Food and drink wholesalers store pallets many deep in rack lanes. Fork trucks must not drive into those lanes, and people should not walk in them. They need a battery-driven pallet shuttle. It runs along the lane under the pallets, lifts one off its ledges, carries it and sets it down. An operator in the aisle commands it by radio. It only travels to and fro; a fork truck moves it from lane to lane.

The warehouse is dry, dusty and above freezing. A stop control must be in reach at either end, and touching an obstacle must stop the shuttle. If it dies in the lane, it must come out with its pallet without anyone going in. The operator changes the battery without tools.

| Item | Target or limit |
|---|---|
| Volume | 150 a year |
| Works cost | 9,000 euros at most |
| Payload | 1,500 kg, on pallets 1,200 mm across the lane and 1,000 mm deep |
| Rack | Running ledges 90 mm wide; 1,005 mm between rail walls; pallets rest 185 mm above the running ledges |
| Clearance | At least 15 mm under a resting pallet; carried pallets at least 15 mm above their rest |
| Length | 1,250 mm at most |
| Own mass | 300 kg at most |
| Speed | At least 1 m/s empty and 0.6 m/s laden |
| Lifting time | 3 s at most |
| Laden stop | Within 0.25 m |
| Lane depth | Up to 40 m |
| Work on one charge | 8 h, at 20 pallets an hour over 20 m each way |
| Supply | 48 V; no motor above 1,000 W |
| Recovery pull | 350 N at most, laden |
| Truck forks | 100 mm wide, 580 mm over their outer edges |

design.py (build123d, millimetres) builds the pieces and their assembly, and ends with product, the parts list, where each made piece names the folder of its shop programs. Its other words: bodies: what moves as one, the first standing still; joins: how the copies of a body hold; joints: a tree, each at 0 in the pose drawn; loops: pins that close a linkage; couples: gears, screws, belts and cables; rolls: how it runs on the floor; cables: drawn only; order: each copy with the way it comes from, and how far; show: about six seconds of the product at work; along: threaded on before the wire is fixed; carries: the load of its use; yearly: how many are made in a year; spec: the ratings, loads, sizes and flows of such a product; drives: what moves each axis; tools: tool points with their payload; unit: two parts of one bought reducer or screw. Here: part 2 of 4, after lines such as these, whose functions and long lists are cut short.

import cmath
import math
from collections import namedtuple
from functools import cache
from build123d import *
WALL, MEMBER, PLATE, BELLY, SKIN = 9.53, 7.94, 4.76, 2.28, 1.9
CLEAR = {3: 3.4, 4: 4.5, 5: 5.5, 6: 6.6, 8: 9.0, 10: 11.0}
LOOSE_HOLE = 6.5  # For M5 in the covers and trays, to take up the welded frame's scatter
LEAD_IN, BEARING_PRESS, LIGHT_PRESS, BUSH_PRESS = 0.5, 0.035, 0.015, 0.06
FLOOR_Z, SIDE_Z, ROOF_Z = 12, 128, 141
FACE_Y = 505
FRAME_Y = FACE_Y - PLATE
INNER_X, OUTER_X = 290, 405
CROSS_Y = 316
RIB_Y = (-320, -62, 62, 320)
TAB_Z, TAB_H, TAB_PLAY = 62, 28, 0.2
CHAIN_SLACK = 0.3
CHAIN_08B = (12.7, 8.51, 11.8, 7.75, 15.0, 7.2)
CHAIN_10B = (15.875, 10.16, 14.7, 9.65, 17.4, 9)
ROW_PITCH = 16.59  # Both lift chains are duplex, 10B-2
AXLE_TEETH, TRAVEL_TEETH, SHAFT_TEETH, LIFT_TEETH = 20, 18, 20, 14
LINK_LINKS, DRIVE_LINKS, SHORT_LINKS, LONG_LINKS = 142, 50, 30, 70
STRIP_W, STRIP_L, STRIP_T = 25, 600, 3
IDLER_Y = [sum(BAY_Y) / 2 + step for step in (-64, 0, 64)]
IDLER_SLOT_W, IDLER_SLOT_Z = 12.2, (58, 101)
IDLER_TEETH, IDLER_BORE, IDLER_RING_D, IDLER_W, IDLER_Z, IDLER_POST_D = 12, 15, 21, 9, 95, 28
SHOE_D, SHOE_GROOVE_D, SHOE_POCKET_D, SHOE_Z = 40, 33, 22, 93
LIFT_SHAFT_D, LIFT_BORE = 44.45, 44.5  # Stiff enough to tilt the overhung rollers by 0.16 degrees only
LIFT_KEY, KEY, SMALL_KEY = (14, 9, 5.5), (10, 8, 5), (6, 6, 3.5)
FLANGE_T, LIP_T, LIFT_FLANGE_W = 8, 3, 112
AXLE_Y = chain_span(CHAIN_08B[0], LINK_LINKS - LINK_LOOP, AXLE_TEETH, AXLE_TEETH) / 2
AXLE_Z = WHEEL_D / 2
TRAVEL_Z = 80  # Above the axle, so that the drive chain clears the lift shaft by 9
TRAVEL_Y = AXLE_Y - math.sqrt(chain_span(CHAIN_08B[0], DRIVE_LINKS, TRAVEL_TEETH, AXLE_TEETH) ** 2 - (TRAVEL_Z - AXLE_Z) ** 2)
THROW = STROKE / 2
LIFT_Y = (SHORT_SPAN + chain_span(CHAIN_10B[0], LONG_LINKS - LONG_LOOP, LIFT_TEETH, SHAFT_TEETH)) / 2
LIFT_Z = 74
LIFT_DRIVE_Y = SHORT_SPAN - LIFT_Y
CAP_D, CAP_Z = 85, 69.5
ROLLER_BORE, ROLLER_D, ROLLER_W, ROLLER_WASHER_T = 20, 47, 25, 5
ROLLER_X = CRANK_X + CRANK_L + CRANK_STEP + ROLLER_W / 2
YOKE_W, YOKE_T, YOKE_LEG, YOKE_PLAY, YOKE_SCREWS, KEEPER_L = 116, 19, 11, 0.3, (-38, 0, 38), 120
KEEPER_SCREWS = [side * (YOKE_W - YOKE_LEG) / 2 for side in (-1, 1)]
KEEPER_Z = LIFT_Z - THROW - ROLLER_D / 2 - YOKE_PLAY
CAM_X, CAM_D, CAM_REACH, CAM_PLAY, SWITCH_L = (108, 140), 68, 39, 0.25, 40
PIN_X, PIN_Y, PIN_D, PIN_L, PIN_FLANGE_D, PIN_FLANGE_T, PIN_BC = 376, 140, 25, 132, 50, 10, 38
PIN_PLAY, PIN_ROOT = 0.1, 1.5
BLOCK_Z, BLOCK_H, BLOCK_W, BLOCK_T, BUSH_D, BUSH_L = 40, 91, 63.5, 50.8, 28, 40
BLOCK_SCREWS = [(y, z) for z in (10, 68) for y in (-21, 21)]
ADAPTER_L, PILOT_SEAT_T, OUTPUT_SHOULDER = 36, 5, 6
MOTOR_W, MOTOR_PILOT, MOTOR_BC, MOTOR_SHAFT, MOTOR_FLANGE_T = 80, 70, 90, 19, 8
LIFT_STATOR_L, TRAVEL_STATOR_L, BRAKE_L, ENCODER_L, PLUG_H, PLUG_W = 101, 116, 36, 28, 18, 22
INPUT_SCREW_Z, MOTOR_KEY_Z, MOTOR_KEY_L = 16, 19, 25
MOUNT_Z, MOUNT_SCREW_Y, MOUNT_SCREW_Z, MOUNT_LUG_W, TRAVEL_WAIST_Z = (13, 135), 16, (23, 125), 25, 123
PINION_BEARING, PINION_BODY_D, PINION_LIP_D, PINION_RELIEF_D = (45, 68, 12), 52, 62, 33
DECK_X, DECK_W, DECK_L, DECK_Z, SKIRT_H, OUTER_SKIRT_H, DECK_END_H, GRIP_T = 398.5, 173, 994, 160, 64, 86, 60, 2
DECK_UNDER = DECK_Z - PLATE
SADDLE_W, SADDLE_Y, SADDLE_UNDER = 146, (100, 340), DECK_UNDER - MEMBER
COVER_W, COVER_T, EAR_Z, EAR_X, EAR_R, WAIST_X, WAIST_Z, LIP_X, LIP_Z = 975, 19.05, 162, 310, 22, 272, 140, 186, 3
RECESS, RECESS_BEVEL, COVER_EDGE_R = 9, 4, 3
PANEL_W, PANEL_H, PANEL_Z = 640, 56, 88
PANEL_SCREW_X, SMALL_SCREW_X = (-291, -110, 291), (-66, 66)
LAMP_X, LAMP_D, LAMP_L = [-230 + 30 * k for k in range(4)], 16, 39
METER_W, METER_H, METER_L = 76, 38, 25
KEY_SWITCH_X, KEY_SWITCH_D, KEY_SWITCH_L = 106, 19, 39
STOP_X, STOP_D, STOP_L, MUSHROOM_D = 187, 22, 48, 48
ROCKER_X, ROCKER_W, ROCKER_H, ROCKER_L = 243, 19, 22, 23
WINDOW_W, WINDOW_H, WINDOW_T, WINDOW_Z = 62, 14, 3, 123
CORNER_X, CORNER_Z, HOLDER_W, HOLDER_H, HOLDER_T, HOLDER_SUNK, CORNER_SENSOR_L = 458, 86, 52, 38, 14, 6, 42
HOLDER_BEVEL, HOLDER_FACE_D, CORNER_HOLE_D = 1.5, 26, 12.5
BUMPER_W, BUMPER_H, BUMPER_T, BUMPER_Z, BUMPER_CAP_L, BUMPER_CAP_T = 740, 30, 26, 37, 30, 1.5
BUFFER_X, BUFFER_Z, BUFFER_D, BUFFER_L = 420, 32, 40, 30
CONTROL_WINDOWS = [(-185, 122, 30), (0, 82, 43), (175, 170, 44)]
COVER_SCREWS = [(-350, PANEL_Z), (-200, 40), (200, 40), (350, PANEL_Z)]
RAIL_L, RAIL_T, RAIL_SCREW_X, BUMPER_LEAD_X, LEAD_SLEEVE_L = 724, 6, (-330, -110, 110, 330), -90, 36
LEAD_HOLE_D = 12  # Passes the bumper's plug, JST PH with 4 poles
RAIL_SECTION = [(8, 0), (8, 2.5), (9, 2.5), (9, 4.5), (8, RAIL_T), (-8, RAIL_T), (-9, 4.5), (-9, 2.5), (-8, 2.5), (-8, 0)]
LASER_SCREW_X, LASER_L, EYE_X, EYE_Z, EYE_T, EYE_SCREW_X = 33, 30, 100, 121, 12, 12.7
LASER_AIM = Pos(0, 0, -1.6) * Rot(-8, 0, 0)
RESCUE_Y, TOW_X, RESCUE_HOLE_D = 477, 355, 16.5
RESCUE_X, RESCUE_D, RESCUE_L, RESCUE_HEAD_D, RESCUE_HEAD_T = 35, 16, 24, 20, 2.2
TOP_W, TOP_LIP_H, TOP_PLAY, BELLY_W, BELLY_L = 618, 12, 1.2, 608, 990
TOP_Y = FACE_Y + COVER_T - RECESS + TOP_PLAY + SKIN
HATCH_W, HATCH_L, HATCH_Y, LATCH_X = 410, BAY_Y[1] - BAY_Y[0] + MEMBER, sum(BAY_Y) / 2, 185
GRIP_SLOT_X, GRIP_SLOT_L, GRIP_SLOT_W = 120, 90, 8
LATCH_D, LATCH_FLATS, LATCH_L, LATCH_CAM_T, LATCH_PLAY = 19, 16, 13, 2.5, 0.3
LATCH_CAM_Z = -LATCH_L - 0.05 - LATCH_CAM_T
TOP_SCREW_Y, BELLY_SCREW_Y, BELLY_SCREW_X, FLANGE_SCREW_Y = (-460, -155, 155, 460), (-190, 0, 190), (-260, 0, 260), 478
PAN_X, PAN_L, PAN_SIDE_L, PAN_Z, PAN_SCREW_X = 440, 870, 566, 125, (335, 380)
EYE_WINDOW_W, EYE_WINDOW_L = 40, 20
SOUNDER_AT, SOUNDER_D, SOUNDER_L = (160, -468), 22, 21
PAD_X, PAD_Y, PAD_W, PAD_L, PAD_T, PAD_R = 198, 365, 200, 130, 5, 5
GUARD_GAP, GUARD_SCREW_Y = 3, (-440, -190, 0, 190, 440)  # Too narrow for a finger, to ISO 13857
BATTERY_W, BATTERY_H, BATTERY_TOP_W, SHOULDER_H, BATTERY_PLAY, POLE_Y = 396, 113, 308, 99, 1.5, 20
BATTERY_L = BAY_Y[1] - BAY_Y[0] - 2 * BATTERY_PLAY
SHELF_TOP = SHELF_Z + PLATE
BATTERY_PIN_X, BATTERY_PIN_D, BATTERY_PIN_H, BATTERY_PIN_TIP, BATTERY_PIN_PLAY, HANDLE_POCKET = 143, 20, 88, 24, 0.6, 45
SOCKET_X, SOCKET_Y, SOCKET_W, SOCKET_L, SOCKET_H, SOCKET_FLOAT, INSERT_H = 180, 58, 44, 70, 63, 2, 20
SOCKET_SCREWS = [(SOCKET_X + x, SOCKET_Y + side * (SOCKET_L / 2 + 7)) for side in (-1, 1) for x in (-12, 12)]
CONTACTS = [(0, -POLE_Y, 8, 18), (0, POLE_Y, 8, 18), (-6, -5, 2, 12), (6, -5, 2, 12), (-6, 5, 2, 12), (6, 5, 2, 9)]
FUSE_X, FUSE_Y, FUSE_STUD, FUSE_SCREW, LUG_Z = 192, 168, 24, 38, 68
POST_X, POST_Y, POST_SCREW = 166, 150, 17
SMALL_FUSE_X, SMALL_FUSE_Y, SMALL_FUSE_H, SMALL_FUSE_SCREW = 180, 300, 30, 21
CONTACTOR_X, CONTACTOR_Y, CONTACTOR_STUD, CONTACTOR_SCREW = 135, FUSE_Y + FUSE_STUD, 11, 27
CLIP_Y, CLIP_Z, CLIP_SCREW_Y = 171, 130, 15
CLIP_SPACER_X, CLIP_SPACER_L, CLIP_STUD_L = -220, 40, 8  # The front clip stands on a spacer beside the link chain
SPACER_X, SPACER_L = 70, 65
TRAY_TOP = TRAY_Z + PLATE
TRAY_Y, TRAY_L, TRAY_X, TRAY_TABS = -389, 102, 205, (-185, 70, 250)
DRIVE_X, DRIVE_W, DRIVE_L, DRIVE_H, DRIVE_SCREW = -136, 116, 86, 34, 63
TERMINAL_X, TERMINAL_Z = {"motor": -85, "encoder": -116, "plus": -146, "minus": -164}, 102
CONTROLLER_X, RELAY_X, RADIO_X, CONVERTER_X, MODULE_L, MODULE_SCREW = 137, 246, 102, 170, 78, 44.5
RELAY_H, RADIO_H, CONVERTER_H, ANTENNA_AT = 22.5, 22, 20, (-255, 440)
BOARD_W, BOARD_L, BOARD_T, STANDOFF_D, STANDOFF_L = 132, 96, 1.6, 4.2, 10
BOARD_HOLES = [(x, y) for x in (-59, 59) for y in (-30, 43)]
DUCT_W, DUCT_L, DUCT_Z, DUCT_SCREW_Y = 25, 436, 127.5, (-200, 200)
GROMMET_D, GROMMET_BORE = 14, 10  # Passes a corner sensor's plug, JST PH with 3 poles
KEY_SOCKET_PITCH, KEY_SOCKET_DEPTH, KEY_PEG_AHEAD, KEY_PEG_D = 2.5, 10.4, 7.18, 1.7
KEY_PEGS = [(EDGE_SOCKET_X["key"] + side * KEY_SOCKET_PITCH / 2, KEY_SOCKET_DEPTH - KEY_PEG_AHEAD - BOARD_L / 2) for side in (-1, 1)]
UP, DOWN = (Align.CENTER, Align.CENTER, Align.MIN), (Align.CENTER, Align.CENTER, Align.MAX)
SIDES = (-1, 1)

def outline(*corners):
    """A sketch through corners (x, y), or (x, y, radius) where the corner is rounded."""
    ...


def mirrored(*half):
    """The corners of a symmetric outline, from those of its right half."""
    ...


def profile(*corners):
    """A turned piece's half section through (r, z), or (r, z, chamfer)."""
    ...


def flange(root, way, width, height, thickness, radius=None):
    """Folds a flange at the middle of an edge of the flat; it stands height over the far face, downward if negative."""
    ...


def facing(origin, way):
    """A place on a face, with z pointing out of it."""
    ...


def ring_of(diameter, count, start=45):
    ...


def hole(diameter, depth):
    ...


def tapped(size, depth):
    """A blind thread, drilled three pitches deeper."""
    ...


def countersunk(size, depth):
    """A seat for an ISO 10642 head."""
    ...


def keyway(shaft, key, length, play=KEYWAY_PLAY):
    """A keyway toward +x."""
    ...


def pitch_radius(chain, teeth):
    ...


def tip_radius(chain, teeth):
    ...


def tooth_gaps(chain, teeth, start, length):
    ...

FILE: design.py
def make_yoke():
    """Comes down over its roller with the deck; y = 0 bears under the saddle."""
    half, leg = YOKE_W / 2, YOKE_W / 2 - YOKE_LEG
    track, foot = LIFT_Z - THROW + ROLLER_D / 2 - SADDLE_UNDER, KEEPER_Z - SADDLE_UNDER
    with BuildPart() as yoke:
        with BuildSketch():
            add(outline(*mirrored((leg, track, 9), (leg, foot, 1), (half, foot, 1), (half, 0, 3))))
            with Locations((0, -34)):
                SlotOverall(86, 26, mode=Mode.SUBTRACT)
        extrude(amount=YOKE_T)
        with Locations(*[facing((x, 0, YOKE_T / 2), (0, 1, 0)) for x in YOKE_SCREWS]):
            tapped(6, 14)
        with Locations(*[facing((x, foot, YOKE_T / 2), (0, -1, 0)) for x in KEEPER_SCREWS]):
            tapped(5, 12)
    return yoke.part


def make_yoke_keeper():
    """Closes a yoke under its roller, and so keeps the deck on."""
    with BuildPart() as keeper:
        with BuildSketch():
            RectangleRounded(YOKE_T, KEEPER_L, 2)
        extrude(amount=WALL)
        with Locations(*[(0, y, WALL) for y in KEEPER_SCREWS]):
            countersunk(5, WALL)
    return keeper.part


def make_guide_pin():
    """Hangs under the deck's saddle by its flange."""
    radius = (PIN_D - PIN_PLAY) / 2
    with BuildPart() as pin:
        revolve(profile((0, -PIN_L), (radius, -PIN_L, 1.5), (radius, -PIN_FLANGE_T, PIN_ROOT), (PIN_FLANGE_D / 2, -PIN_FLANGE_T, LEAD_IN), (PIN_FLANGE_D / 2, 0, LEAD_IN), (0, 0)), Axis.Z)
        with Locations(*ring_of(PIN_BC, 3, 0)):
            hole(6, PIN_FLANGE_T)
    return pin.part


def make_guide_bush():
    press = (BUSH_D + BUSH_PRESS) / 2
    with BuildPart() as bush:
        revolve(profile((PIN_D / 2, 0, 0.3), (press, 0, LEAD_IN), (press, BUSH_L, LEAD_IN), (PIN_D / 2, BUSH_L, 0.3)), Axis.Z)
    return bush.part


def make_guide_block():
    """A length of bar, with a bush flush in each end of its bore."""
    back = OUTER_X - PIN_X
    with BuildPart() as block:
        with BuildSketch():
            with Locations((back - BLOCK_T / 2, 0)):
                Rectangle(BLOCK_T, BLOCK_W)
            Circle(BUSH_D / 2, mode=Mode.SUBTRACT)
        extrude(amount=BLOCK_H)
        chamfer(block.edges().filter_by(GeomType.CIRCLE), LEAD_IN)
        with Locations(*[facing((back, y, z), (1, 0, 0)) for y, z in BLOCK_SCREWS]):
            tapped(8, 18)
    return block.part


def make_switch_cam():
    """Keyed to the shaft, so that its lobe faces an inductive switch at one dead centre."""
    with BuildPart() as cam:
        with BuildSketch():
            Circle(CAM_D / 2)
            RectangleRounded(18, CAM_REACH, 3, align=(Align.CENTER, Align.MIN))
            Circle((LIFT_SHAFT_D + CAM_PLAY) / 2, mode=Mode.SUBTRACT)
        extrude(amount=WALL)
        keyway(LIFT_SHAFT_D, LIFT_KEY, WALL, CAM_PLAY)
        with Locations(facing((CAM_D / 2, 0, WALL / 2), (1, 0, 0))):
            hole(5, 12)
    return cam.part


DECK_SCREWS = [*[(ROLLER_X - DECK_X, side * LIFT_Y + y) for side in SIDES for y in YOKE_SCREWS],
               *[(PIN_X - DECK_X + x, side * PIN_Y + y) for side in SIDES for x, y in ring_of(PIN_BC, 3, 0)]]


def make_deck():
    """A channel whose skirts overlap the top cover and the wheel guard over the whole stroke; the inner one is notched over both lift shafts."""
    side_x = DECK_W / 2 - 2 * PLATE
    with BuildPart() as deck:
        with BuildSketch():
            Rectangle(2 * side_x, DECK_L)
        extrude(amount=PLATE)
        for side, height in zip(SIDES, (SKIRT_H, OUTER_SKIRT_H)):
            flange((side * side_x, 0), (side, 0), DECK_L, -height, PLATE)
        with Locations(*[facing((-DECK_W / 2, side * LIFT_Y, LIFT_Z - DECK_UNDER), (-1, 0, 0)) for side in SIDES]):
            hole(LIFT_SHAFT_D + 4, PLATE)
        with Locations(*[(x, y, PLATE) for x, y in DECK_SCREWS]):
            countersunk(6, PLATE)
    return deck.part


def make_deck_end():
    """Closes the channel from skirt to skirt, and stays behind the end beam when raised; y = 0 lies under the deck."""
    half = DECK_W / 2 - PLATE - TAB_PLAY
    with BuildPart() as end:
        with BuildSketch():
            add(outline(*mirrored((half, PLATE - DECK_END_H, 1), (half, 0, PLATE))))
        extrude(amount=PLATE)
    return end.part


def make_deck_saddle():
    """Welded all round under the deck; it takes the load from both skirts to a yoke and a guide pin."""
    with BuildPart() as saddle:
        with BuildSketch():
            with Locations((0, sum(SADDLE_Y) / 2)):
                RectangleRounded(SADDLE_W, SADDLE_Y[1] - SADDLE_Y[0], 15)
        extrude(amount=MEMBER)
        with Locations(*[(x, y, MEMBER) for x, y in DECK_SCREWS if y > 0]):
            hole(CLEAR[6], MEMBER)
    return saddle.part


def make_deck_grip():
    with BuildPart() as grip:
        with BuildSketch():
            RectangleRounded(DECK_W - 23, DECK_L - 34, 8)
            with Locations(*DECK_SCREWS):
                Circle(7.5, mode=Mode.SUBTRACT)
        extrude(amount=GRIP_T)
    return grip.part


# ---------------------------------------------------------------- Covers


def cover_outline():
    half = COVER_W / 2
    return outline(*mirrored((LIP_X - 3, LIP_Z, 4), (LIP_X + 3, FLOOR_Z, 7), (half, FLOOR_Z, 8), (half, EAR_Z, EAR_R), (EAR_X, EAR_Z, 12), (WAIST_X + 1, WAIST_Z, 7)))


def recess_outline(grow=0):
    """The panel's recess, open upward between the ears."""
    radius, x = PANEL_H / 2 + 0.5 + grow, WAIST_X + grow
    with BuildSketch() as recess:
        with Locations((0, PANEL_Z)):
            SlotCenterToCenter(PANEL_W - PANEL_H, 2 * radius)
            Rectangle(2 * x, EAR_Z - PANEL_Z, align=(Align.CENTER, Align.MIN))
        fillet([recess.vertices().sort_by_distance((side * x, PANEL_Z + radius, 0))[0] for side in SIDES], RECESS_BEVEL + 1 - grow)
    return recess.sketch


def make_end_cover():
    """One thick plate with two ears; z = 0 lies on the end beam."""
    floor = COVER_T - RECESS
    with BuildPart() as cover:
        extrude(cover_outline(), amount=COVER_T)
        fillet(cover.faces().sort_by(Axis.Z)[-1].edges(), COVER_EDGE_R)
        extrude(Pos(0, 0, floor) * recess_outline(), amount=RECESS - RECESS_BEVEL, mode=Mode.SUBTRACT)
        loft([Pos(0, 0, COVER_T - RECESS_BEVEL) * recess_outline(), Pos(0, 0, COVER_T) * recess_outline(RECESS_BEVEL)], ruled=True, mode=Mode.SUBTRACT)
        with BuildSketch():
            for x, width, height in CONTROL_WINDOWS:
                with Locations((x, PANEL_Z)):
                    RectangleRounded(width, height, 5)
            with Locations((0, WINDOW_Z)):
                SlotOverall(WINDOW_W - 10, WINDOW_H - 5)
        extrude(amount=floor, mode=Mode.SUBTRACT)
        with BuildSketch(Plane.XY.offset(floor)):
            with Locations((0, WINDOW_Z)):
                RectangleRounded(WINDOW_W, WINDOW_H, 3.5)
        extrude(amount=-WINDOW_T, mode=Mode.SUBTRACT)
        with BuildSketch(Plane.XY.offset(COVER_T)):
            with Locations(*[(side * CORNER_X, CORNER_Z) for side in SIDES]):
                SlotOverall(HOLDER_W, HOLDER_H)
        extrude(amount=-HOLDER_SUNK, mode=Mode.SUBTRACT)
        with Locations(*[(side * CORNER_X, CORNER_Z, COVER_T) for side in SIDES]):
            hole(CORNER_HOLE_D, COVER_T)
        with Locations((BUMPER_LEAD_X, BUMPER_Z, COVER_T)):
            hole(LEAD_HOLE_D, COVER_T)
        with Locations(*[(x, PANEL_Z, COVER_T) for x in PANEL_SCREW_X], *[(side * BUFFER_X, BUFFER_Z, COVER_T) for side in SIDES]):
            hole(8, COVER_T)
        with Locations(*[(x, PANEL_Z, COVER_T) for x in SMALL_SCREW_X]):
            hole(4, COVER_T)
        with Locations(*[(x, BUMPER_Z, COVER_T) for x in RAIL_SCREW_X]):
            hole(5, COVER_T)
        with Locations(*[facing((x, z, 0), (0, 0, -1)) for x, z in COVER_SCREWS]):
            tapped(6, 13)
    return cover.part


def make_panel():
    with BuildPart() as panel:
        with BuildSketch():
            SlotOverall(PANEL_W, PANEL_H)
            round_holes = [*[(x, LAMP_D + 0.2) for x in LAMP_X], (KEY_SWITCH_X, KEY_SWITCH_D + 0.2), (STOP_X, STOP_D + 0.3),  # IEC 60947-5-1 hole for the stop
                           *[(x, CLEAR[8]) for x in PANEL_SCREW_X], *[(x, CLEAR[4]) for x in SMALL_SCREW_X]]
            for x, diameter in round_holes:
                with Locations((x, 0)):
                    Circle(diameter / 2, mode=Mode.SUBTRACT)
            Rectangle(METER_W + 0.4, METER_H + 0.4, mode=Mode.SUBTRACT)
            with Locations((ROCKER_X, 0)):
                Rectangle(ROCKER_W + 0.4, ROCKER_H + 0.4, mode=Mode.SUBTRACT)
        extrude(amount=BELLY)
    return panel.part


def make_laser_window():
    with BuildPart() as window:
        with BuildSketch():
            RectangleRounded(WINDOW_W - 0.4, WINDOW_H - 0.4, 3.3)
        extrude(amount=WINDOW_T)
    return window.part


def make_sensor_holder():
    with BuildPart() as holder:
        with BuildSketch():
            SlotOverall(HOLDER_W - 0.8, HOLDER_H - 0.8)
        extrude(amount=HOLDER_T)
        chamfer(holder.faces().sort_by(Axis.Z)[-1].edges(), HOLDER_BEVEL)
        with Locations((0, 0, HOLDER_T)):
            hole(HOLDER_FACE_D, 1)
            hole(12, HOLDER_T)  # M12 x 1 for the sensor
    return holder.part


def make_bumper_rail():
    """An extruded strip whose lips hold the switching edge."""
    with BuildPart() as rail:
        extrude(Plane.YZ * outline(*RAIL_SECTION), amount=RAIL_L / 2, both=True)
        with Locations(*[(x, 0, RAIL_T) for x in RAIL_SCREW_X]):
            countersunk(5, RAIL_T)
        with Locations((BUMPER_LEAD_X, 0, RAIL_T)):
            hole(LEAD_HOLE_D, RAIL_T)
    return rail.part


TOP_SCREWS = [(side * (INNER_X + WALL / 2), y) for side in SIDES for y in TOP_SCREW_Y]
BELLY_SCREWS = [*[(side * (INNER_X + WALL / 2), y) for side in SIDES for y in BELLY_SCREW_Y], *[(x, side * FLANGE_SCREW_Y) for side in SIDES for x in BELLY_SCREW_X]]
PAN_SCREWS = [(x, y) for x in PAN_SCREW_X for y in RIB_Y]
GUARD_SCREWS = [(OUTER_X + WALL / 2, y) for y in GUARD_SCREW_Y]
EYES = [(side * EYE_X, end * (FRAME_Y - EYE_T / 2)) for end in SIDES for side in SIDES]


def make_top_cover():
    """Its two lips fold down over the end covers, between the ears."""
    lip, root, shoulder = WAIST_X - TOP_PLAY, TOP_Y - 2 * SKIN, FACE_Y - TOP_PLAY
    with BuildPart() as top:
        with BuildSketch():
            add(outline(*mirrored((lip, -root), (lip, -shoulder), (TOP_W / 2, -shoulder, 3), (TOP_W / 2, shoulder, 3), (lip, shoulder), (lip, root))))
            with Locations((0, HATCH_Y)):
                RectangleRounded(HATCH_W, HATCH_L, 8, mode=Mode.SUBTRACT)
            with Locations(*EYES):
                SlotOverall(26, 10, mode=Mode.SUBTRACT)
            with Locations(*TOP_SCREWS):
                Circle(LOOSE_HOLE / 2, mode=Mode.SUBTRACT)
            with Locations(ANTENNA_AT):
                Circle(6.2, mode=Mode.SUBTRACT)
            with Locations(SOUNDER_AT):
                Circle(SOUNDER_D / 2 + 0.15, mode=Mode.SUBTRACT)
        extrude(amount=SKIN)
        for end in SIDES:
            flange((0, end * root), (0, end), 2 * lip, -TOP_LIP_H, SKIN)
    return top.part


def make_sensor_window():
    """Glued all round on top of the cover, where it is wiped clean; it seals a pallet sensor's slot."""
    with BuildPart() as window:
        with BuildSketch():
            RectangleRounded(EYE_WINDOW_W, EYE_WINDOW_L, 5)
        extrude(amount=WINDOW_T)
    return window.part


def make_hatch():
    """Lies flush on the two bay members."""
    with BuildSketch() as latch_hole:
        Circle(LATCH_D / 2 + 0.1)
        Rectangle(2 * LATCH_D, LATCH_FLATS + 0.3, mode=Mode.INTERSECT)
    with BuildPart() as hatch:
        with BuildSketch():
            RectangleRounded(HATCH_W - 1, HATCH_L - 1, 7.5)
            with Locations(*[(side * LATCH_X, 0) for side in SIDES]):
                add(latch_hole.sketch, mode=Mode.SUBTRACT)
            with Locations(*[(side * GRIP_SLOT_X, 0) for side in SIDES]):
                SlotOverall(GRIP_SLOT_L, GRIP_SLOT_W, rotation=90, mode=Mode.SUBTRACT)
        extrude(amount=SKIN)
    return hatch.part


def make_belly_sheet():
    with BuildPart() as belly:
        with BuildSketch():
            RectangleRounded(BELLY_W, BELLY_L, 4)
            with Locations(*BELLY_SCREWS):
                Circle(LOOSE_HOLE / 2, mode=Mode.SUBTRACT)
            with Locations(*[(-end * RESCUE_X, end * RESCUE_Y) for end in SIDES]):
                Circle(RESCUE_HEAD_D / 2 + 2, mode=Mode.SUBTRACT)
        extrude(amount=BELLY)
    return belly.part


def make_fork_pad():
    """Grips a truck's fork, and keeps it 2 mm off the screw heads."""
    with BuildPart() as pad:
        with BuildSketch():
            RectangleRounded(PAD_W, PAD_L, PAD_R)
        extrude(amount=PAD_T)
    return pad.part


def make_side_pan():
    """Closes a lift bay from below, and folds up between the wheels."""
    x0, x1, root, half, side = BELLY_W / 2 + 1, OUTER_X + WALL - 2, PAN_X - 2 * BELLY, PAN_L / 2, PAN_SIDE_L / 2
    with BuildPart() as pan:
        with BuildSketch():
            add(outline((x0, -half, 4), (x1, -half, 4), (x1, -side, 18), (root, -side), (root, side), (x1, side, 18), (x1, half, 4), (x0, half, 4)))
            with Locations(*PAN_SCREWS):
                Circle(LOOSE_HOLE / 2, mode=Mode.SUBTRACT)
        extrude(amount=BELLY)
        flange((root, 0), (1, 0), PAN_SIDE_L, PAN_Z - FLOOR_Z + BELLY, BELLY)
    return pan.part


def make_wheel_guard():
    """Roofs two tyres out to the deck's skirt, which overlaps it over the whole stroke."""
    x0, x1 = OUTER_X + 0.5, DECK_X + DECK_W / 2 - PLATE - GUARD_GAP
    with BuildPart() as guard:
        with BuildSketch():
            with Locations(((x0 + x1) / 2, 0)):
                RectangleRounded(x1 - x0, DECK_L - 2 * (PLATE + GUARD_GAP), 3)
            with Locations(*GUARD_SCREWS):
                RectangleRounded(18, 24, 4)
                Circle(LOOSE_HOLE / 2, mode=Mode.SUBTRACT)
        extrude(amount=BELLY)
    return guard.part


# ---------------------------------------------------------------- Electrical trays and boards

TAB_SCREW_Y = -CROSS_Y - MEMBER / 2
DRIVE_SCREWS = [(DRIVE_X + side * DRIVE_SCREW, TRAY_Y + y) for side in SIDES for y in (-32, 32)]


def module_screws(*places):
    return [(x, TRAY_Y + side * MODULE_SCREW) for x in places for side in SIDES]


def board_holes(*places):
    return [(at + x, TRAY_Y + y) for at in places for x, y in BOARD_HOLES]


def electrical_tray(right, tabs, modules, boards):
    """Bridges an axle, from the cross member to two spacers on the end beam."""
    with BuildPart() as tray:
        with BuildSketch():
            with Locations(((right - TRAY_X) / 2, TRAY_Y)):
                RectangleRounded(right + TRAY_X, TRAY_L, 4)
            with Locations(*[(x, TAB_SCREW_Y - 10) for x in tabs]):
                RectangleRounded(22, 34, 5)
            with Locations(*[(side * SPACER_X, 20 - FLANGE_SCREW_Y) for side in SIDES]):
                RectangleRounded(22, 58, 5)
            with Locations(*[(x, TAB_SCREW_Y) for x in tabs]):
                Circle(CLEAR[4] / 2, mode=Mode.SUBTRACT)
            with Locations(*[(side * SPACER_X, -FLANGE_SCREW_Y) for side in SIDES]):
                Circle(LOOSE_HOLE / 2, mode=Mode.SUBTRACT)
        extrude(amount=PLATE)
        with Locations(*[(x, y, PLATE) for x, y in DRIVE_SCREWS + module_screws(*modules)]):
            hole(4, PLATE)
        with Locations(*[(x, y, PLATE) for x, y in board_holes(*boards)]):
            hole(STANDOFF_D, PLATE)
    return tray.part


def make_front_tray():
    return electrical_tray(INNER_X - 4, TRAY_TABS, [RELAY_X], [0, CONTROLLER_X])


def make_rear_tray():
    return electrical_tray(TRAY_X, TRAY_TABS[:2], [RADIO_X, CONVERTER_X], [0])


def bare_board(pegs=()):
    with BuildPart() as board:
        with BuildSketch():
            Rectangle(BOARD_W, BOARD_L)
            with Locations(*BOARD_HOLES):
                Circle(1.6, mode=Mode.SUBTRACT)
            if pegs:
                with Locations(*pegs):
                    Circle(KEY_PEG_D / 2, mode=Mode.SUBTRACT)
        extrude(amount=BOARD_T)
    return board.part


def make_front_board():
    """A CAN node that reads one end's sensors and switches, and works its lamps. All three boards have a conformal coat."""
    return bare_board(KEY_PEGS)


def make_rear_board():
    """The same node, with sockets for the supply, the radio and the pack's protection board."""
    return bare_board(KEY_PEGS)


def make_controller_board():
    return bare_board()


# ---------------------------------------------------------------- Bought: fasteners

HEX_KEY = {3: 2.5, 4: 3, 5: 4, 6: 5, 8: 6, 10: 8}
SMALL_HEX_KEY = {3: 2, 4: 2.5, 5: 3, 6: 4, 8: 5, 10: 6}


def socket_screw(size, length, head, top, key, depth):
    tip = min(0.12 * size, 0.6)
    with BuildPart() as screw:
        revolve(profile((0, -length), (size / 2, -length, tip), *head, (0, top)), Axis.Z)
        with BuildSketch(Plane.XY.offset(top)):
            RegularPolygon(key / 2, 6, major_radius=False)
        extrude(amount=-depth, mode=Mode.SUBTRACT)
    return screw.part


@cache
def cap_screw(size, length):
    radius = {3: 5.5, 4: 7, 5: 8.5, 6: 10, 8: 13, 10: 16}[size] / 2
    return socket_screw(size, length, [(size / 2, 0), (radius, 0), (radius, size, size / 10)], size, HEX_KEY[size], 0.55 * size)


@cache
def button_screw(size, length):
    radius, height = {3: 5.7, 4: 7.6, 5: 9.5, 8: 14}[size] / 2, 0.55 * size
    dome = [(radius, 0.15 * height), (0.9 * radius, 0.4 * height), (0.68 * radius, 0.76 * height), (0.42 * radius, height)]
    return socket_screw(size, length, [(size / 2, 0), (radius, 0), *dome], height, SMALL_HEX_KEY[size], 0.6 * height)


@cache
def flat_screw(size, length):
    return socket_screw(size, length, [(size / 2, -0.62 * size), (1.12 * size, 0)], 0, SMALL_HEX_KEY[size], 0.44 * size)


@cache
def set_screw(size, length):
    return socket_screw(size, length, [(size / 2, 0)], 0, size / 2, 0.4 * length)


@cache
def tube(bore, diameter, length):
    with BuildPart() as ring:
        Cylinder(diameter / 2, length, align=UP)
        Cylinder(bore / 2, length, align=UP, mode=Mode.SUBTRACT)
    return ring.part


@cache
def nut(size, flats, height):
    with BuildPart() as hexagon:
        with BuildSketch():
            RegularPolygon(flats / 2, 6, major_radius=False)
            Circle(size / 2, mode=Mode.SUBTRACT)
        extrude(amount=height)
    return hexagon.part


@cache
def hex_bolt(size, length, flats, height):
    with BuildPart() as bolt:
        revolve(profile((0, -length), (size / 2, -length, 0.6), (size / 2, 0), (0, 0)), Axis.Z)
        with BuildSketch():
            RegularPolygon(flats / 2, 6, major_radius=False)
        extrude(amount=height)
    return bolt.part


@cache
def parallel_key(shaft, size, length):
    """Lies along z in its keyseat, toward +x."""
    with BuildPart() as key:
        with BuildSketch(Plane.YZ.offset(shaft / 2 - size[2])):
            SlotOverall(length, size[0], rotation=90)
        extrude(amount=size[1])
    return key.part


def make_slot_nut():
    """DIN 508; its shoulders bear on z = 0, and its tongue stands in the slot."""
    with BuildPart() as tee:
        Box(18, 18, 7, align=DOWN)
        Box(18, 11.7, 7, align=UP)
        Cylinder(5, 14, mode=Mode.SUBTRACT)
    return tee.part


def make_tray_spacer():
    with BuildPart() as spacer:
        with BuildSketch():
            RegularPolygon(4, 6, major_radius=False)
        extrude(amount=SPACER_L)
        with Locations(Pos(0, 0, SPACER_L), facing((0, 0, 0), (0, 0, -1))):
            hole(5, 10)
    return spacer.part


def make_clip_spacer():
    """Stands on z = 0, with its stud below."""
    with BuildPart() as spacer:
        with BuildSketch():
            RegularPolygon(3.5, 6, major_radius=False)
        extrude(amount=CLIP_SPACER_L)
        Cylinder(2, CLIP_STUD_L, align=DOWN)
        with Locations((0, 0, CLIP_SPACER_L)):
            hole(4, 10)
    return spacer.part


def make_blanking_cap():
    radius = CAP_D / 2
    with BuildPart() as cap:
        revolve(profile((0, 0), (radius - 1.5, 0), (radius - 1.5, -WALL - 3), (radius - 0.5, -WALL - 3), (radius + 0.5, -WALL), (radius, -WALL), (radius, 0), (radius + 3, 0), (radius + 3, 2, 1), (0, 2)), Axis.Z)
    return cap.part

def make_grommet():
    bore, radius = GROMMET_BORE / 2, GROMMET_D / 2
    with BuildPart() as grommet:
        revolve(profile((bore, 1.5), (radius + 1.5, 1.5), (radius + 1.5, 0), (radius, 0), (radius, -WALL), (radius + 0.4, -WALL), (radius - 0.4, -WALL - 2), (bore, -WALL - 2)), Axis.Z)
    return grommet.part


# ---------------------------------------------------------------- Bought: bearings and chains


def ring_screw_z(bearing):
    return bearing.ring_end - bearing.ring_l + 5


def bearing_outer(bearing):
    """Outer ring, aligning ring and seals, placed like its cartridge."""
    top, bore, radius = FLANGE_T - LIP_T, bearing.ring_d / 2 + 0.05, bearing.diameter / 2
    low, seal = top - bearing.width, radius - 7
    with BuildPart() as ring:
        revolve(profile((bore, low + 1), (seal, low + 1), (seal, low), (radius, low, 0.6), (radius, top, 0.6), (seal, top), (seal, top - 1), (bore, top - 1)), Axis.Z)
    return ring.part


def bearing_inner(bearing):
    bore, radius, top = bearing.shaft / 2 + 0.01, bearing.ring_d / 2, bearing.ring_end
    with BuildPart() as ring:
        revolve(profile((bore, top - bearing.ring_l, LEAD_IN), (radius, top - bearing.ring_l), (radius, top), (bore, top, LEAD_IN)), Axis.Z)
        with Locations(facing((radius, 0, ring_screw_z(bearing)), (1, 0, 0))):
            hole(6, 8)
    return ring.part


def ball_ring(bore, diameter, width):
    with BuildPart() as ring:
        revolve(profile((bore / 2, 0, 0.3), (diameter / 2, 0, 0.3), (diameter / 2, width, 0.3), (bore / 2, width, 0.3)), Axis.Z)
    return ring.part


def pinion_ring(diameter, split, balls):
    """A ring of the 61909, from its seat to the gap between the rings; the balls go with the inner one, and run in the outer one's groove."""
    seat, width = diameter / 2, PINION_BEARING[2]
    with BuildPart() as ring:
        revolve(profile((seat, 0, LEAD_IN), (split, 0), (split, width / 2 - balls), (split + 2, width / 2 - balls), (split + 2, width / 2 + balls), (split, width / 2 + balls),
                        (split, width), (seat, width, LEAD_IN)), Axis.Z)
    return ring.part


def make_roller_inner():
    """Inner ring and side washers of the track roller."""
    half = ROLLER_W / 2
    with BuildPart() as ring:
        revolve(profile((ROLLER_BORE / 2, -half, LEAD_IN), (18.5, -half), (18.5, 2 - half), (14, 2 - half), (14, half - 2), (18.5, half - 2), (18.5, half), (ROLLER_BORE / 2, half, LEAD_IN)), Axis.Z)
    return ring.part


def make_roller_outer():
    half = ROLLER_W / 2 - 0.5
    with BuildPart() as ring:
        revolve(profile((18.6, -half), (ROLLER_D / 2, -half, 1), (ROLLER_D / 2, half, 1), (18.6, half), (18.6, half - 1.8), (14.03, half - 1.8), (14.03, 1.8 - half), (18.6, 1.8 - half)), Axis.Z)
    return ring.part


def make_idler_sprocket():
    """Teeth, outer ring and seals."""
    bore, boss, tip, step = IDLER_RING_D / 2 + 0.05, 17, tip_radius(CHAIN_08B, IDLER_TEETH), (IDLER_W - CHAIN_08B[5]) / 2
    with BuildPart() as idler:
        revolve(profile((bore, 0), (boss, 0), (boss, step), (tip, step, 1), (tip, IDLER_W - step, 1), (boss, IDLER_W - step), (boss, IDLER_W), (bore, IDLER_W)), Axis.Z)
        tooth_gaps(CHAIN_08B, IDLER_TEETH, 0, IDLER_W)
    return idler.part


def chain_legs(chain, wheels):
    """Each wrap and run of a chain that goes clockwise round wheels (y + z j, pitch radius; negative outside the loop), as (links, start, end, centre, turn)."""
    after = wheels[1:] + wheels[:1]
    outward = [1j * cmath.rect(1, cmath.phase(b - a) + math.asin((rb - ra) / abs(b - a))) for (a, ra), (b, rb) in zip(wheels, after)]
    legs = []
    for k, ((centre, radius), (ahead, next_radius)) in enumerate(zip(wheels, after)):
        sense = math.copysign(1, radius)
        wrap = sense * cmath.phase(outward[k - 1] / outward[k]) % math.tau
        on, off, far = centre + radius * outward[k - 1], centre + radius * outward[k], ahead + next_radius * outward[k]
        legs += [(wrap / (2 * math.asin(chain[0] / 2 / abs(radius))), on, off, centre, -sense * wrap), (abs(far - off) / chain[0], off, far, None, 0)]
    return legs


def chain_pins(chain, wheels):
    """The pins lie in the gaps of the first and the last wheel, which are keyed, and evenly between."""
    legs, seated = chain_legs(chain, wheels), []
    starts = [sum(leg[0] for leg in legs[:k]) for k in range(len(legs) + 1)]
    for k in (0, len(legs) - 2):
        links, on, _, centre, turn = legs[k]
        offset = cmath.phase(on - centre) / (-turn / links) % 1
        seated += [starts[k] + offset + n for n in range(int(links - offset) + 1)]
    pins = []
    for a, b in zip(seated, [*seated[1:], seated[0] + starts[-1]]):
        for at in ((a + (b - a) * n / round(b - a)) % starts[-1] for n in range(round(b - a))):
            k = max(k for k, start in enumerate(starts) if start <= at)
            links, on, off, centre, turn = legs[k]
            share = (at - starts[k]) / links
            pins.append(centre + (on - centre) * cmath.rect(1, turn * share) if turn else on + (off - on) * share)
    return pins


def looped(chain, links, first, last, radius, height):
    """The five wheels of a long chain, with the middle post as far down its slot as makes a new chain taut."""
    low, high = IDLER_SLOT_Z
    for _ in range(24):
        z = (low + high) / 2
        wheels = [first, (complex(IDLER_Y[0], height), radius), (complex(IDLER_Y[1], z), -radius), (complex(IDLER_Y[2], height), radius), last]
        low, high = (z, high) if sum(leg[0] for leg in chain_legs(chain, wheels)) > links - CHAIN_SLACK / chain[0] else (low, z)
    return wheels


FRONT_AXLE_WHEEL, REAR_AXLE_WHEEL = [(complex(end * AXLE_Y, AXLE_Z), pitch_radius(CHAIN_08B, AXLE_TEETH)) for end in SIDES]
FRONT_SHAFT_WHEEL, REAR_SHAFT_WHEEL = [(complex(end * LIFT_Y, LIFT_Z), pitch_radius(CHAIN_10B, SHAFT_TEETH)) for end in SIDES]
TRAVEL_WHEEL, LIFT_WHEEL = (complex(TRAVEL_Y, TRAVEL_Z), pitch_radius(CHAIN_08B, TRAVEL_TEETH)), (complex(LIFT_DRIVE_Y, LIFT_Z), pitch_radius(CHAIN_10B, LIFT_TEETH))
IDLER_R = pitch_radius(CHAIN_08B, IDLER_TEETH)
LINK_WHEELS = looped(CHAIN_08B, LINK_LINKS, FRONT_AXLE_WHEEL, REAR_AXLE_WHEEL, IDLER_R, IDLER_Z)  # The outer idlers lift it clear of the lift shafts
LONG_WHEELS = looped(CHAIN_10B, LONG_LINKS, LIFT_WHEEL, REAR_SHAFT_WHEEL, (SHOE_D + CHAIN_10B[1]) / 2, SHOE_Z)


def roller_chain(chain, wheels, duplex=False):
    """A closed chain in the XY plane, drawn as (y, z); a second row lies below it."""
    _, roller, height, inner, outer, _ = chain
    rows = (0, -ROW_PITCH) if duplex else (0,)
    pins = [Vector(pin.real, pin.imag) for pin in chain_pins(chain, wheels)]
    ahead = pins[1:] + pins[:1]
    normals = [(q - p).normalized().rotate(Axis.Z, 90) for p, q in zip(pins, ahead)]
    with BuildPart() as loop:
        with BuildSketch() as plates:
            for side, mode in ((1, Mode.ADD), (-1, Mode.SUBTRACT)):
                waists = [(p + q) / 2 + n * side * 0.36 * height for p, q, n in zip(pins, ahead, normals)]
                eyes = [p + (normals[k - 1] + normals[k]).normalized() * side * height / 2 for k, p in enumerate(pins)]
                add(Face(Wire([Edge.make_three_point_arc(waists[k], eyes[k], waists[k - 1]) for k in reversed(range(len(pins)))])), mode=mode)
        extrude([Pos(0, 0, z) * plates.face() for z in (inner / 2, rows[-1] - outer / 2)], amount=(outer - inner) / 2, dir=(0, 0, 1))
        if duplex:
            extrude(Pos(0, 0, inner / 2 - ROW_PITCH) * plates.face(), amount=ROW_PITCH - inner, dir=(0, 0, 1))
        with Locations(*[(pin.X, pin.Y, z) for pin in pins for z in rows]):
            Cylinder(roller / 2, inner)
    return loop.part


def make_wear_strip():
    """Lies under the link chain's lower run, which sags when the upper one pulls; its backing of foam tape lets it swell on the steel."""
    with BuildPart() as strip:
        Box(STRIP_W, STRIP_L, STRIP_T, align=UP)
    return strip.part


# ---------------------------------------------------------------- Bought: geared motors, with the output along +z and +x up


def gearbox_case(gearbox):
    diameter, length, pilot, circle, screw, shaft = gearbox[:6]
    back = -length - ADAPTER_L
    with BuildPart() as case:
        revolve(profile((0, -length), (diameter / 2, -length, 2), (diameter / 2, 0, 1), (pilot / 2 - 0.01, 0), (pilot / 2 - 0.01, 4, LEAD_IN), (0, 4)), Axis.Z)
        with BuildSketch(Plane.XY.offset(back)):
            RectangleRounded(MOTOR_W, MOTOR_W, 8)
        extrude(amount=ADAPTER_L)
        room = [(0, back), (MOTOR_PILOT / 2, back), (MOTOR_PILOT / 2, back + 4), (22, back + 4), (22, -length + 2), (8.03, -length + 2), (8.03, -length + 12),
                (diameter / 2 - 10, -length + 12), (diameter / 2 - 10, -26), (shaft / 2 + 4.03, -26), (shaft / 2 + 4.03, 4), (0, 4)]
        revolve(profile(*room), Axis.Z, mode=Mode.SUBTRACT)
        with Locations(*ring_of(circle, 4)):
            hole(screw, 20)
        with Locations(*[facing((x, y, back), (0, 0, -1)) for x, y in ring_of(MOTOR_BC, 4)]):
            hole(6, 15)
        with Locations(facing((MOTOR_W / 2, 0, back + INPUT_SCREW_Z), (1, 0, 0))):
            hole(10, 20)
    return case.part


def gearbox_output(gearbox):
    """Planet carrier and keyed output shaft."""
    diameter, length, _, _, _, shaft, reach, key, _ = gearbox
    carrier, start, key_length = diameter / 2 - 11, 14 - length, round(0.7 * reach)
    with BuildPart() as output:
        revolve(profile((0, -36), (8, -36), (8, start), (carrier, start), (carrier, -26.05), (shaft / 2 + 4, -26.05), (shaft / 2 + 4, OUTPUT_SHOULDER),
                        (shaft / 2 - 0.01, OUTPUT_SHOULDER), (shaft / 2 - 0.01, reach, LEAD_IN), (0, reach)), Axis.Z)
        with BuildSketch(Plane.YZ.offset(shaft / 2 - key[2])):
            with Locations((0, reach - 1.5 - key_length / 2)):
                SlotOverall(key_length, key[0], rotation=90)
        extrude(amount=key[1])
    return output.part


def gearbox_input(gearbox):
    """Keyed hub and sun shaft."""
    length = gearbox[1]
    back = -length - ADAPTER_L
    with BuildPart() as hub:
        revolve(profile((MOTOR_SHAFT / 2, back + 8, LEAD_IN), (18, back + 8), (18, -length + 1.95), (8, -length + 1.95), (8, 13 - length), (7, 13 - length), (7, -37), (0, -37),
                        (0, -length - 2), (MOTOR_SHAFT / 2, -length - 2)), Axis.Z)
        with Locations((0, 0, back)):
            keyway(MOTOR_SHAFT, SMALL_KEY, ADAPTER_L - 2)
        with Locations(facing((18, 0, back + INPUT_SCREW_Z), (1, 0, 0))):
            hole(6, 10)
    return hub.part


def motor_shell(length, plug_at, room):
    """A length of the motor's square shell below z = 0, with its keyed plug on top."""
    with BuildPart() as shell:
        with BuildSketch():
            RectangleRounded(MOTOR_W, MOTOR_W, 8)
            with Locations(*ring_of(MOTOR_BC + 14, 4)):
                Circle(13.5, mode=Mode.SUBTRACT)
        extrude(amount=-length)
        with Locations((MOTOR_W / 2 + PLUG_H / 2, 0, -plug_at)):
            Box(PLUG_H, PLUG_W, PLUG_W)
        revolve(profile(*room), Axis.Z, mode=Mode.SUBTRACT)
    return shell.part


def motor_stator(length):
    journal = 10.03
    with BuildPart() as stator:
        add(motor_shell(length, length - 16, [(0, 0), (journal, 0), (journal, -14), (22.5, -14), (22.5, 12 - length), (journal, 12 - length), (journal, -length), (0, -length)]))
        with BuildSketch():
            RectangleRounded(MOTOR_W, MOTOR_W, 4)
            Circle(journal, mode=Mode.SUBTRACT)
            with Locations(*ring_of(MOTOR_BC, 4)):
                Circle(CLEAR[6] / 2, mode=Mode.SUBTRACT)
        extrude(amount=-MOTOR_FLANGE_T)
        revolve(profile((journal, 0), (MOTOR_PILOT / 2 - 0.01, 0), (MOTOR_PILOT / 2 - 0.01, 3, LEAD_IN), (journal, 3)), Axis.Z)
    return stator.part


def make_motor_brake():
    """Coil, springs and pressure plate round the rotor's friction disc."""
    return motor_shell(BRAKE_L, BRAKE_L / 2, [(0, 0), (29, 0), (29, -10), (11, -10), (11, -BRAKE_L), (0, -BRAKE_L)])


def make_motor_encoder():
    return motor_shell(ENCODER_L, ENCODER_L / 2, [(0, 0), (24, 0), (24, -18), (0, -18)])


def motor_rotor(length):
    """Shaft with its key, magnets, friction disc and code disc."""
    brake, code = -length - 2, -length - BRAKE_L - 8
    with BuildPart() as rotor:
        revolve(profile((0, 33), (MOTOR_SHAFT / 2 - 0.01, 33, LEAD_IN), (MOTOR_SHAFT / 2 - 0.01, 4), (10, 4), (10, -14.05), (22, -14.05), (22, 12.05 - length), (10, 12.05 - length),
                        (10, brake), (28, brake), (28, brake - 7.7), (10, brake - 7.7), (10, code), (21, code), (21, code - 2), (0, code - 2)), Axis.Z)
        with BuildSketch(Plane.YZ.offset(MOTOR_SHAFT / 2 - SMALL_KEY[2])):
            with Locations((0, MOTOR_KEY_Z)):
                SlotOverall(MOTOR_KEY_L, SMALL_KEY[0], rotation=90)
        extrude(amount=SMALL_KEY[1])
    return rotor.part


# ---------------------------------------------------------------- Bought: electrics and fittings


def snap_round(diameter, length, sheet, head):
    """The half section of a round snap-in fitting, with the panel's face at z = 0."""
    radius = diameter / 2
    return profile((0, -length), (radius - 1, -length), (radius - 1, -sheet - 8), (radius + 0.6, -sheet), (radius, -sheet), (radius, 0), *head)


def make_lamp():
    with BuildPart() as lamp:
        revolve(snap_round(LAMP_D, LAMP_L, BELLY, [(10.5, 0), (10.5, 4), (9, 6.5), (5, 8.3), (0, 9)]), Axis.Z)
    return lamp.part


def snap_box(width, height, length, bezel_w, bezel_h, bezel_t):
    """A rectangular snap-in body with a barb on each side."""
    x = width / 2
    with BuildPart() as body:
        Box(width, height, length, align=DOWN)
        with BuildSketch():
            RectangleRounded(bezel_w, bezel_h, 1.5)
        extrude(amount=bezel_t)
        extrude(Plane.XZ * outline(*mirrored((x, -BELLY - 8), (x + 0.7, -BELLY))), amount=5, both=True)
    return body.part


def make_meter():
    with BuildPart() as meter:
        add(snap_box(METER_W, METER_H, METER_L, METER_W + 8, METER_H + 4, 3))
        with Locations((0, 0, 1)):
            Box(72, 28, 1.2, align=UP, mode=Mode.SUBTRACT)
            Box(70, 26, 2, align=UP, mode=Mode.SUBTRACT)
    return meter.part


def make_meter_lens():
    with BuildPart() as lens:
        with Locations((0, 0, 1)):
            Box(72, 28, 1.2, align=UP)
    return lens.part


def make_rocker_switch():
    with BuildPart() as rocker:
        add(snap_box(ROCKER_W, ROCKER_H, ROCKER_L, ROCKER_W + 3, ROCKER_H + 3, 2))
        extrude(Plane.YZ * outline((-9, 2), (9, 2), (9, 6), (0, 3.5), (-9, 2.5)), amount=8, both=True)
    return rocker.part


def make_key_switch():
    with BuildPart() as switch:
        revolve(profile((0, -KEY_SWITCH_L), (8, -KEY_SWITCH_L), (8, -14), (KEY_SWITCH_D / 2, -14), (KEY_SWITCH_D / 2, 0), (12, 0), (12, 5, 1.5), (6, 5), (6, -8), (0, -8)), Axis.Z)
    return switch.part


def make_key_barrel():
    with BuildPart() as barrel:
        revolve(profile((0, -8), (5.95, -8), (5.95, 6, 0.5), (0, 6)), Axis.Z)
        with Locations((0, 0, 6)):
            Box(2, 8, 10, align=DOWN, mode=Mode.SUBTRACT)
    return barrel.part


def make_stop_switch():
    with BuildPart() as switch:
        revolve(profile((0, -STOP_L), (10, -STOP_L), (10, -16), (STOP_D / 2, -16), (STOP_D / 2, 0), (14.5, 0), (14.5, 11, 1.5), (8, 11), (8, 0), (0, 0)), Axis.Z)
    return switch.part


def make_stop_button():
    radius = MUSHROOM_D / 2
    with BuildPart() as button:
        with BuildSketch(Plane.XZ):
            with BuildLine():
                Polyline((0, 30), (0, 0), (7.95, 0), (7.95, 16), (radius - 2, 17), (radius, 19), (radius, 23))
                ThreePointArc((radius, 23), (radius / 2, 28.3), (0, 30))
            make_face()
        revolve(axis=Axis.Z)
    return button.part


def barrel_sensor(length):
    """M12 x 1, with its face at z = 0."""
    with BuildPart() as sensor:
        revolve(profile((0, -length), (6, -length, 1), (6, 0, 0.5), (4.5, 0), (4.5, -0.4), (0, -0.4)), Axis.Z)
    return sensor.part


def make_laser_sensor():
    """Its foot lies on the end beam at z = 0, and aims it a little upward, at the next pallet."""
    with BuildPart() as laser:
        with Locations(LASER_AIM):
            Box(52, 22, LASER_L, align=DOWN)
        Box(2 * LASER_SCREW_X + 12, 22, 4, align=DOWN)
        with Locations(*[(side * LASER_SCREW_X, 0) for side in SIDES]):
            hole(CLEAR[4], 4)
        with Locations((-11, 0), (11, 0)):
            hole(10, 1)
    return laser.part


def make_pallet_sensor():
    """Lies on the end beam at z = 0, and looks along +y."""
    with BuildPart() as eye:
        with Locations((0, 6.5)):
            Box(33, 21, EYE_T, align=DOWN)
        with Locations(*[(side * EYE_SCREW_X, 0) for side in SIDES]):
            hole(CLEAR[3], EYE_T)
        with Locations(*[facing((side * 5, 17, -EYE_T / 2), (0, 1, 0)) for side in SIDES]):
            hole(8, 0.6)
    return eye.part


def make_bumper():
    """A hollow rubber switching edge with a cap over each end."""
    half = BUMPER_H / 2
    with BuildPart() as bumper:
        extrude(Plane.YZ * outline(*mirrored((half, 0), (half, BUMPER_T, 11))), amount=BUMPER_W / 2, both=True)
        cap = outline(*mirrored((half + BUMPER_CAP_T, 0), (half + BUMPER_CAP_T, BUMPER_T + BUMPER_CAP_T, 11)))
        for side in SIDES:
            extrude(Plane.YZ.offset(side * (BUMPER_W - BUMPER_CAP_L) / 2) * cap, amount=BUMPER_CAP_L / 2, both=True)
        extrude(Plane.YZ * outline(*RAIL_SECTION), amount=RAIL_L / 2 + 0.5, both=True, mode=Mode.SUBTRACT)
        extrude(Plane.YZ * outline((half - 3, 10, 2), (half - 3, BUMPER_T - 3, 8), (3 - half, BUMPER_T - 3, 8), (3 - half, 10, 2)), amount=RAIL_L / 2, both=True, mode=Mode.SUBTRACT)
        with Locations((BUMPER_LEAD_X, 0, 10)):  # A moulded sleeve takes its lead into the frame
            Cylinder(LEAD_HOLE_D / 2 - 0.1, LEAD_SLEEVE_L, align=DOWN)
            hole(3.4, LEAD_SLEEVE_L)
    return bumper.part


def make_buffer():
    with BuildPart() as buffer:
        revolve(Plane.XZ * outline((0, -14), (4, -14), (4, 0), (BUFFER_D / 2, 0), (BUFFER_D / 2 - 1, BUFFER_L, 6), (0, BUFFER_L)), Axis.Z)
    return buffer.part


def make_battery():
    """Stands on z = 0 over two pins; its contacts lie deep in the right shoulder, out of a finger's reach."""
    half, top, foot = BATTERY_W / 2, BATTERY_TOP_W / 2, SOCKET_X - SOCKET_W / 2 - BATTERY_PLAY
    side = [(-half, 0, 4), (foot, 0, 4), (foot, SOCKET_H), (half, SOCKET_H), (half, SHOULDER_H, 3), (top, SHOULDER_H), (top, BATTERY_H, 3), (-top, BATTERY_H, 3), (-top, SHOULDER_H), (-half, SHOULDER_H, 3)]
    with BuildPart() as battery:
        extrude(Plane.XZ * outline(*side), amount=BATTERY_L / 2, both=True)
        with Locations(*[(side * 95, 0, BATTERY_H) for side in SIDES]):
            Box(60, 120, HANDLE_POCKET, align=DOWN, mode=Mode.SUBTRACT)
        with Locations(*[(side * 95, 0, BATTERY_H - 6) for side in SIDES]):
            Cylinder(5, 120, rotation=(90, 0, 0))
        bore = BATTERY_PIN_D + BATTERY_PIN_PLAY
        with Locations(*[facing((side * BATTERY_PIN_X, 0, 0), (0, 0, -1)) for side in SIDES]):
            hole(bore, BATTERY_PIN_H + 2)
            Cone(bore / 2, bore / 2 + 1, 1, align=DOWN, mode=Mode.SUBTRACT)
        for x, y, diameter, length in CONTACTS:
            with Locations(facing((SOCKET_X + x, SOCKET_Y - HATCH_Y + y, SOCKET_H), (0, 0, -1))):
                hole(diameter + 0.1, length + 2)
                Cone(diameter / 2, diameter / 2 + 1, 1, align=DOWN, mode=Mode.SUBTRACT)
    return battery.part


def make_battery_socket():
    with BuildPart() as socket:
        Box(SOCKET_W, SOCKET_L, SOCKET_H - 1, align=UP)
        Box(SOCKET_W, SOCKET_L + 28, 5, align=UP)
        with Locations(*[(x - SOCKET_X, y - SOCKET_Y, 5) for x, y in SOCKET_SCREWS]):
            hole(CLEAR[4], 5)
        with Locations((0, 0, SOCKET_H)):
            Box(SOCKET_W - 6, SOCKET_L - 6, INSERT_H, align=DOWN, mode=Mode.SUBTRACT)
    return socket.part


def make_socket_insert():
    """Floats in the socket, so that its pins follow the pack and bear no side load; they are dead while the pack is out."""
    with BuildPart() as insert:
        Box(SOCKET_W - 6 - 2 * SOCKET_FLOAT, SOCKET_L - 6 - 2 * SOCKET_FLOAT, INSERT_H, align=DOWN)
        for x, y, diameter, length in CONTACTS:
            with Locations((x, y, 0)):
                Cylinder(diameter / 2, length - diameter / 2, align=UP)
            with Locations((x, y, length - diameter / 2)):
                Cone(diameter / 2, diameter / 4, diameter / 2, align=UP)
    return insert.part


STUD_H = LUG_Z + 6 - SHELF_TOP


def make_main_fuse():
    with BuildPart() as holder:
        Box(26, 2 * FUSE_SCREW + 12, 5, align=UP)
        Box(26, 2 * FUSE_STUD + 16, STUD_H - 12, align=UP)
        Box(20, 24, STUD_H - 4, align=UP)
        with Locations(*[(0, side * FUSE_STUD) for side in SIDES]):
            Cylinder(4, STUD_H, align=UP)
        with Locations(*[(0, side * FUSE_SCREW, 5) for side in SIDES]):
            hole(CLEAR[4], 5)
    return holder.part


def make_contactor():
    with BuildPart() as contactor:
        Cylinder(21, STUD_H - 12, align=UP)
        with BuildSketch():
            SlotCenterToCenter(2 * CONTACTOR_SCREW, 14, rotation=90)
        extrude(amount=5)
        with Locations(*[(side * CONTACTOR_STUD, 0) for side in SIDES]):
            Cylinder(4, STUD_H, align=UP)
        with Locations(*[(0, side * CONTACTOR_SCREW, 5) for side in SIDES]):
            hole(CLEAR[4], 5)
    return contactor.part


def make_minus_post():
    with BuildPart() as post:
        with BuildSketch():
            RegularPolygon(10, 6, rotation=30)
        extrude(amount=STUD_H - 12)
        Cylinder(4, STUD_H, align=UP)
        with BuildSketch():
            SlotCenterToCenter(2 * POST_SCREW, 12, rotation=90)
        extrude(amount=5)
        with Locations(*[(0, side * POST_SCREW, 5) for side in SIDES]):
            hole(CLEAR[4], 5)
    return post.part


def make_control_fuse():
    with BuildPart() as holder:
        Box(30, 20, SMALL_FUSE_H, align=UP)
        with BuildSketch():
            SlotCenterToCenter(2 * SMALL_FUSE_SCREW, 12)
        extrude(amount=5)
        with Locations(*[(side * SMALL_FUSE_SCREW, 0, 5) for side in SIDES]):
            hole(CLEAR[4], 5)
    return holder.part


def make_servo_drive():
    """A finned case with its plug-in terminals toward +y."""
    with BuildPart() as drive:
        Box(2 * DRIVE_SCREW + 10, DRIVE_L, 3, align=UP)
        Box(DRIVE_W, DRIVE_L - 12, DRIVE_H, align=UP)
        with Locations((-12, 0, DRIVE_H)):
            with GridLocations(8, 0, 10, 1):
                Box(4, DRIVE_L, 6, align=DOWN, mode=Mode.SUBTRACT)
        with Locations(*[(x - DRIVE_X, DRIVE_L / 2 - 3, TERMINAL_Z - TRAY_TOP) for x in TERMINAL_X.values()]):
            Box(14, 6, 16)
        with Locations(*[(x - DRIVE_X, y - TRAY_Y, 3) for x, y in DRIVE_SCREWS]):
            hole(CLEAR[4], 3)
    return drive.part


def module(width, height):
    """A closed electronic unit with two screw lugs."""
    with BuildPart() as unit:
        with BuildSketch():
            RectangleRounded(width, MODULE_L, 3)
        extrude(amount=height)
        chamfer(unit.faces().sort_by(Axis.Z)[-1].edges(), 1)
        with BuildSketch():
            SlotCenterToCenter(2 * MODULE_SCREW, 12, rotation=90)
        extrude(amount=3)
        with Locations(*[(0, side * MODULE_SCREW, 3) for side in SIDES]):
            hole(CLEAR[4], 3)
    return unit.part


def make_antenna():
    with BuildPart() as antenna:
        revolve(Plane.XZ * outline((0, -11), (6, -11), (6, 0), (22, 0), (20, 10, 5), (0, 10)), Axis.Z)
    return antenna.part


def make_sounder():
    """Sealed, with a gasket under its head at z = 0."""
    radius = SOUNDER_D / 2
    with BuildPart() as sounder:
        revolve(profile((0, -SOUNDER_L), (radius, -SOUNDER_L, 1), (radius, 0), (14.5, 0), (14.5, 3, 1), (0, 3)), Axis.Z)
    return sounder.part


def make_rescue_socket():
    """Sealed, with two recessed contacts; its head at z = 0 lies flush with the belly."""
    radius = RESCUE_D / 2
    with BuildPart() as socket:
        revolve(profile((0, -RESCUE_L), (radius, -RESCUE_L, 1), (radius, 0), (RESCUE_HEAD_D / 2, 0), (RESCUE_HEAD_D / 2, RESCUE_HEAD_T, 0.5), (5.5, RESCUE_HEAD_T, 0.5), (5.5, -10), (0, -10)), Axis.Z)
        with Locations(*[(side * 2.5, 0, -10) for side in SIDES]):
            Cylinder(0.75, 7, align=UP)
    return socket.part


def make_duct():
    """Lies along y with its back on z = 0; two lips keep the cables in."""
    half, lip = DUCT_W / 2, [(DUCT_W / 2 - 5, DUCT_W), (DUCT_W / 2 - 5, DUCT_W - 1.5)]
    with BuildPart() as duct:
        extrude(Plane.XZ * outline(*mirrored((half, 0), (half, DUCT_W), *lip, (half - 1.5, DUCT_W - 1.5), (half - 1.5, 2))), amount=DUCT_L / 2, both=True)
        with Locations(*[(0, y, 2) for y in DUCT_SCREW_Y]):
            hole(CLEAR[4], 2)
    return duct.part


def make_cable_clip():
    """Holds two cables that run along x clear of the travel chains."""
    half, height = 9.5, 14
    with BuildPart() as clip:
        with BuildSketch(Plane.YZ):
            add(outline((-half, 0), (CLIP_SCREW_Y + 6, 0), (CLIP_SCREW_Y + 6, 3), (half, 3), (half, height, 4), (-half, height, 4)))
            with Locations((0, CLIP_Z - TRAVEL_WAIST_Z)):
                SlotOverall(14, 7, mode=Mode.SUBTRACT)
                Rectangle(4, height, align=(Align.CENTER, Align.MIN), mode=Mode.SUBTRACT)
        extrude(amount=5, both=True)
        with Locations((0, CLIP_SCREW_Y, 3)):
            hole(CLEAR[4], 3)
    return clip.part


def make_latch_housing():
    with BuildPart() as housing:
        revolve(snap_round(LATCH_D, LATCH_L, SKIN, [(13, 0), (12, 3), (0, 3)]), Axis.Z)
        revolve(profile((0, -LATCH_L), (5.05, -LATCH_L), (5.05, 0), (8.1, 0), (8.1, 3), (0, 3)), Axis.Z, mode=Mode.SUBTRACT)
        with Locations(*[(0, side * (LATCH_FLATS / 2 + 2)) for side in SIDES]):
            Box(2 * LATCH_D, 4, LATCH_L, align=DOWN, mode=Mode.SUBTRACT)
    return housing.part


def make_latch_knob():
    with BuildPart() as knob:
        revolve(profile((0, -LATCH_L - 0.05), (5, -LATCH_L - 0.05), (5, 0), (8, 0), (8, 4), (0, 4)), Axis.Z)
        with Locations((0, 0, 4)):
            Box(26, 4, 7, align=UP)
        with Locations((0, 0, -LATCH_L - 0.05)):
            Box(7, 7, 2, align=DOWN)
        with Locations(facing((0, 0, -LATCH_L - 2.05), (0, 0, -1))):
            hole(4, 10)
    return knob.part


def make_latch_cam():
    """Cranked up to swing under the top cover, with a lead-in on both edges."""
    low, top, thick, reach = LATCH_CAM_Z, -SKIN - LATCH_PLAY, LATCH_CAM_T, HATCH_W / 2 - LATCH_X + 9
    side = [(-8, low), (14, low), (14, top - thick), (reach, top - thick), (reach, top), (14 - thick, top), (14 - thick, low + thick), (-8, low + thick)]
    with BuildPart() as cam:
        extrude(Plane.XZ * outline(*side), amount=8, both=True)
        chamfer(cam.edges().filter_by(Axis.X).group_by(Axis.Z)[-1], 1.2)
        with Locations((0, 0, low)):
            Box(7.05, 7.05, thick, align=UP, mode=Mode.SUBTRACT)
    return cam.part


# ---------------------------------------------------------------- Places


def across(x, y, z, side=1):
    """On an axis across the shuttle: z points to that side, and x (the key) up."""
    return Plane((x, y, z), x_dir=(0, 0, 1), z_dir=(side, 0, 0)).location


def lengthwise(x):
    """A plate along the shuttle, drawn as (y, z), from x toward +x."""
    return Plane.YZ.offset(x).location


def crosswise(y):
    """A plate across the shuttle, drawn as (x, z), from y toward -y."""
    return Plane.XZ.offset(-y).location


HALF_TURN, FLIP = Rot(0, 0, 180), Rot(180, 0, 0)
ENDS = (Location(), HALF_TURN)  # front, rear
FLANKS = (HALF_TURN, Location())  # left, right
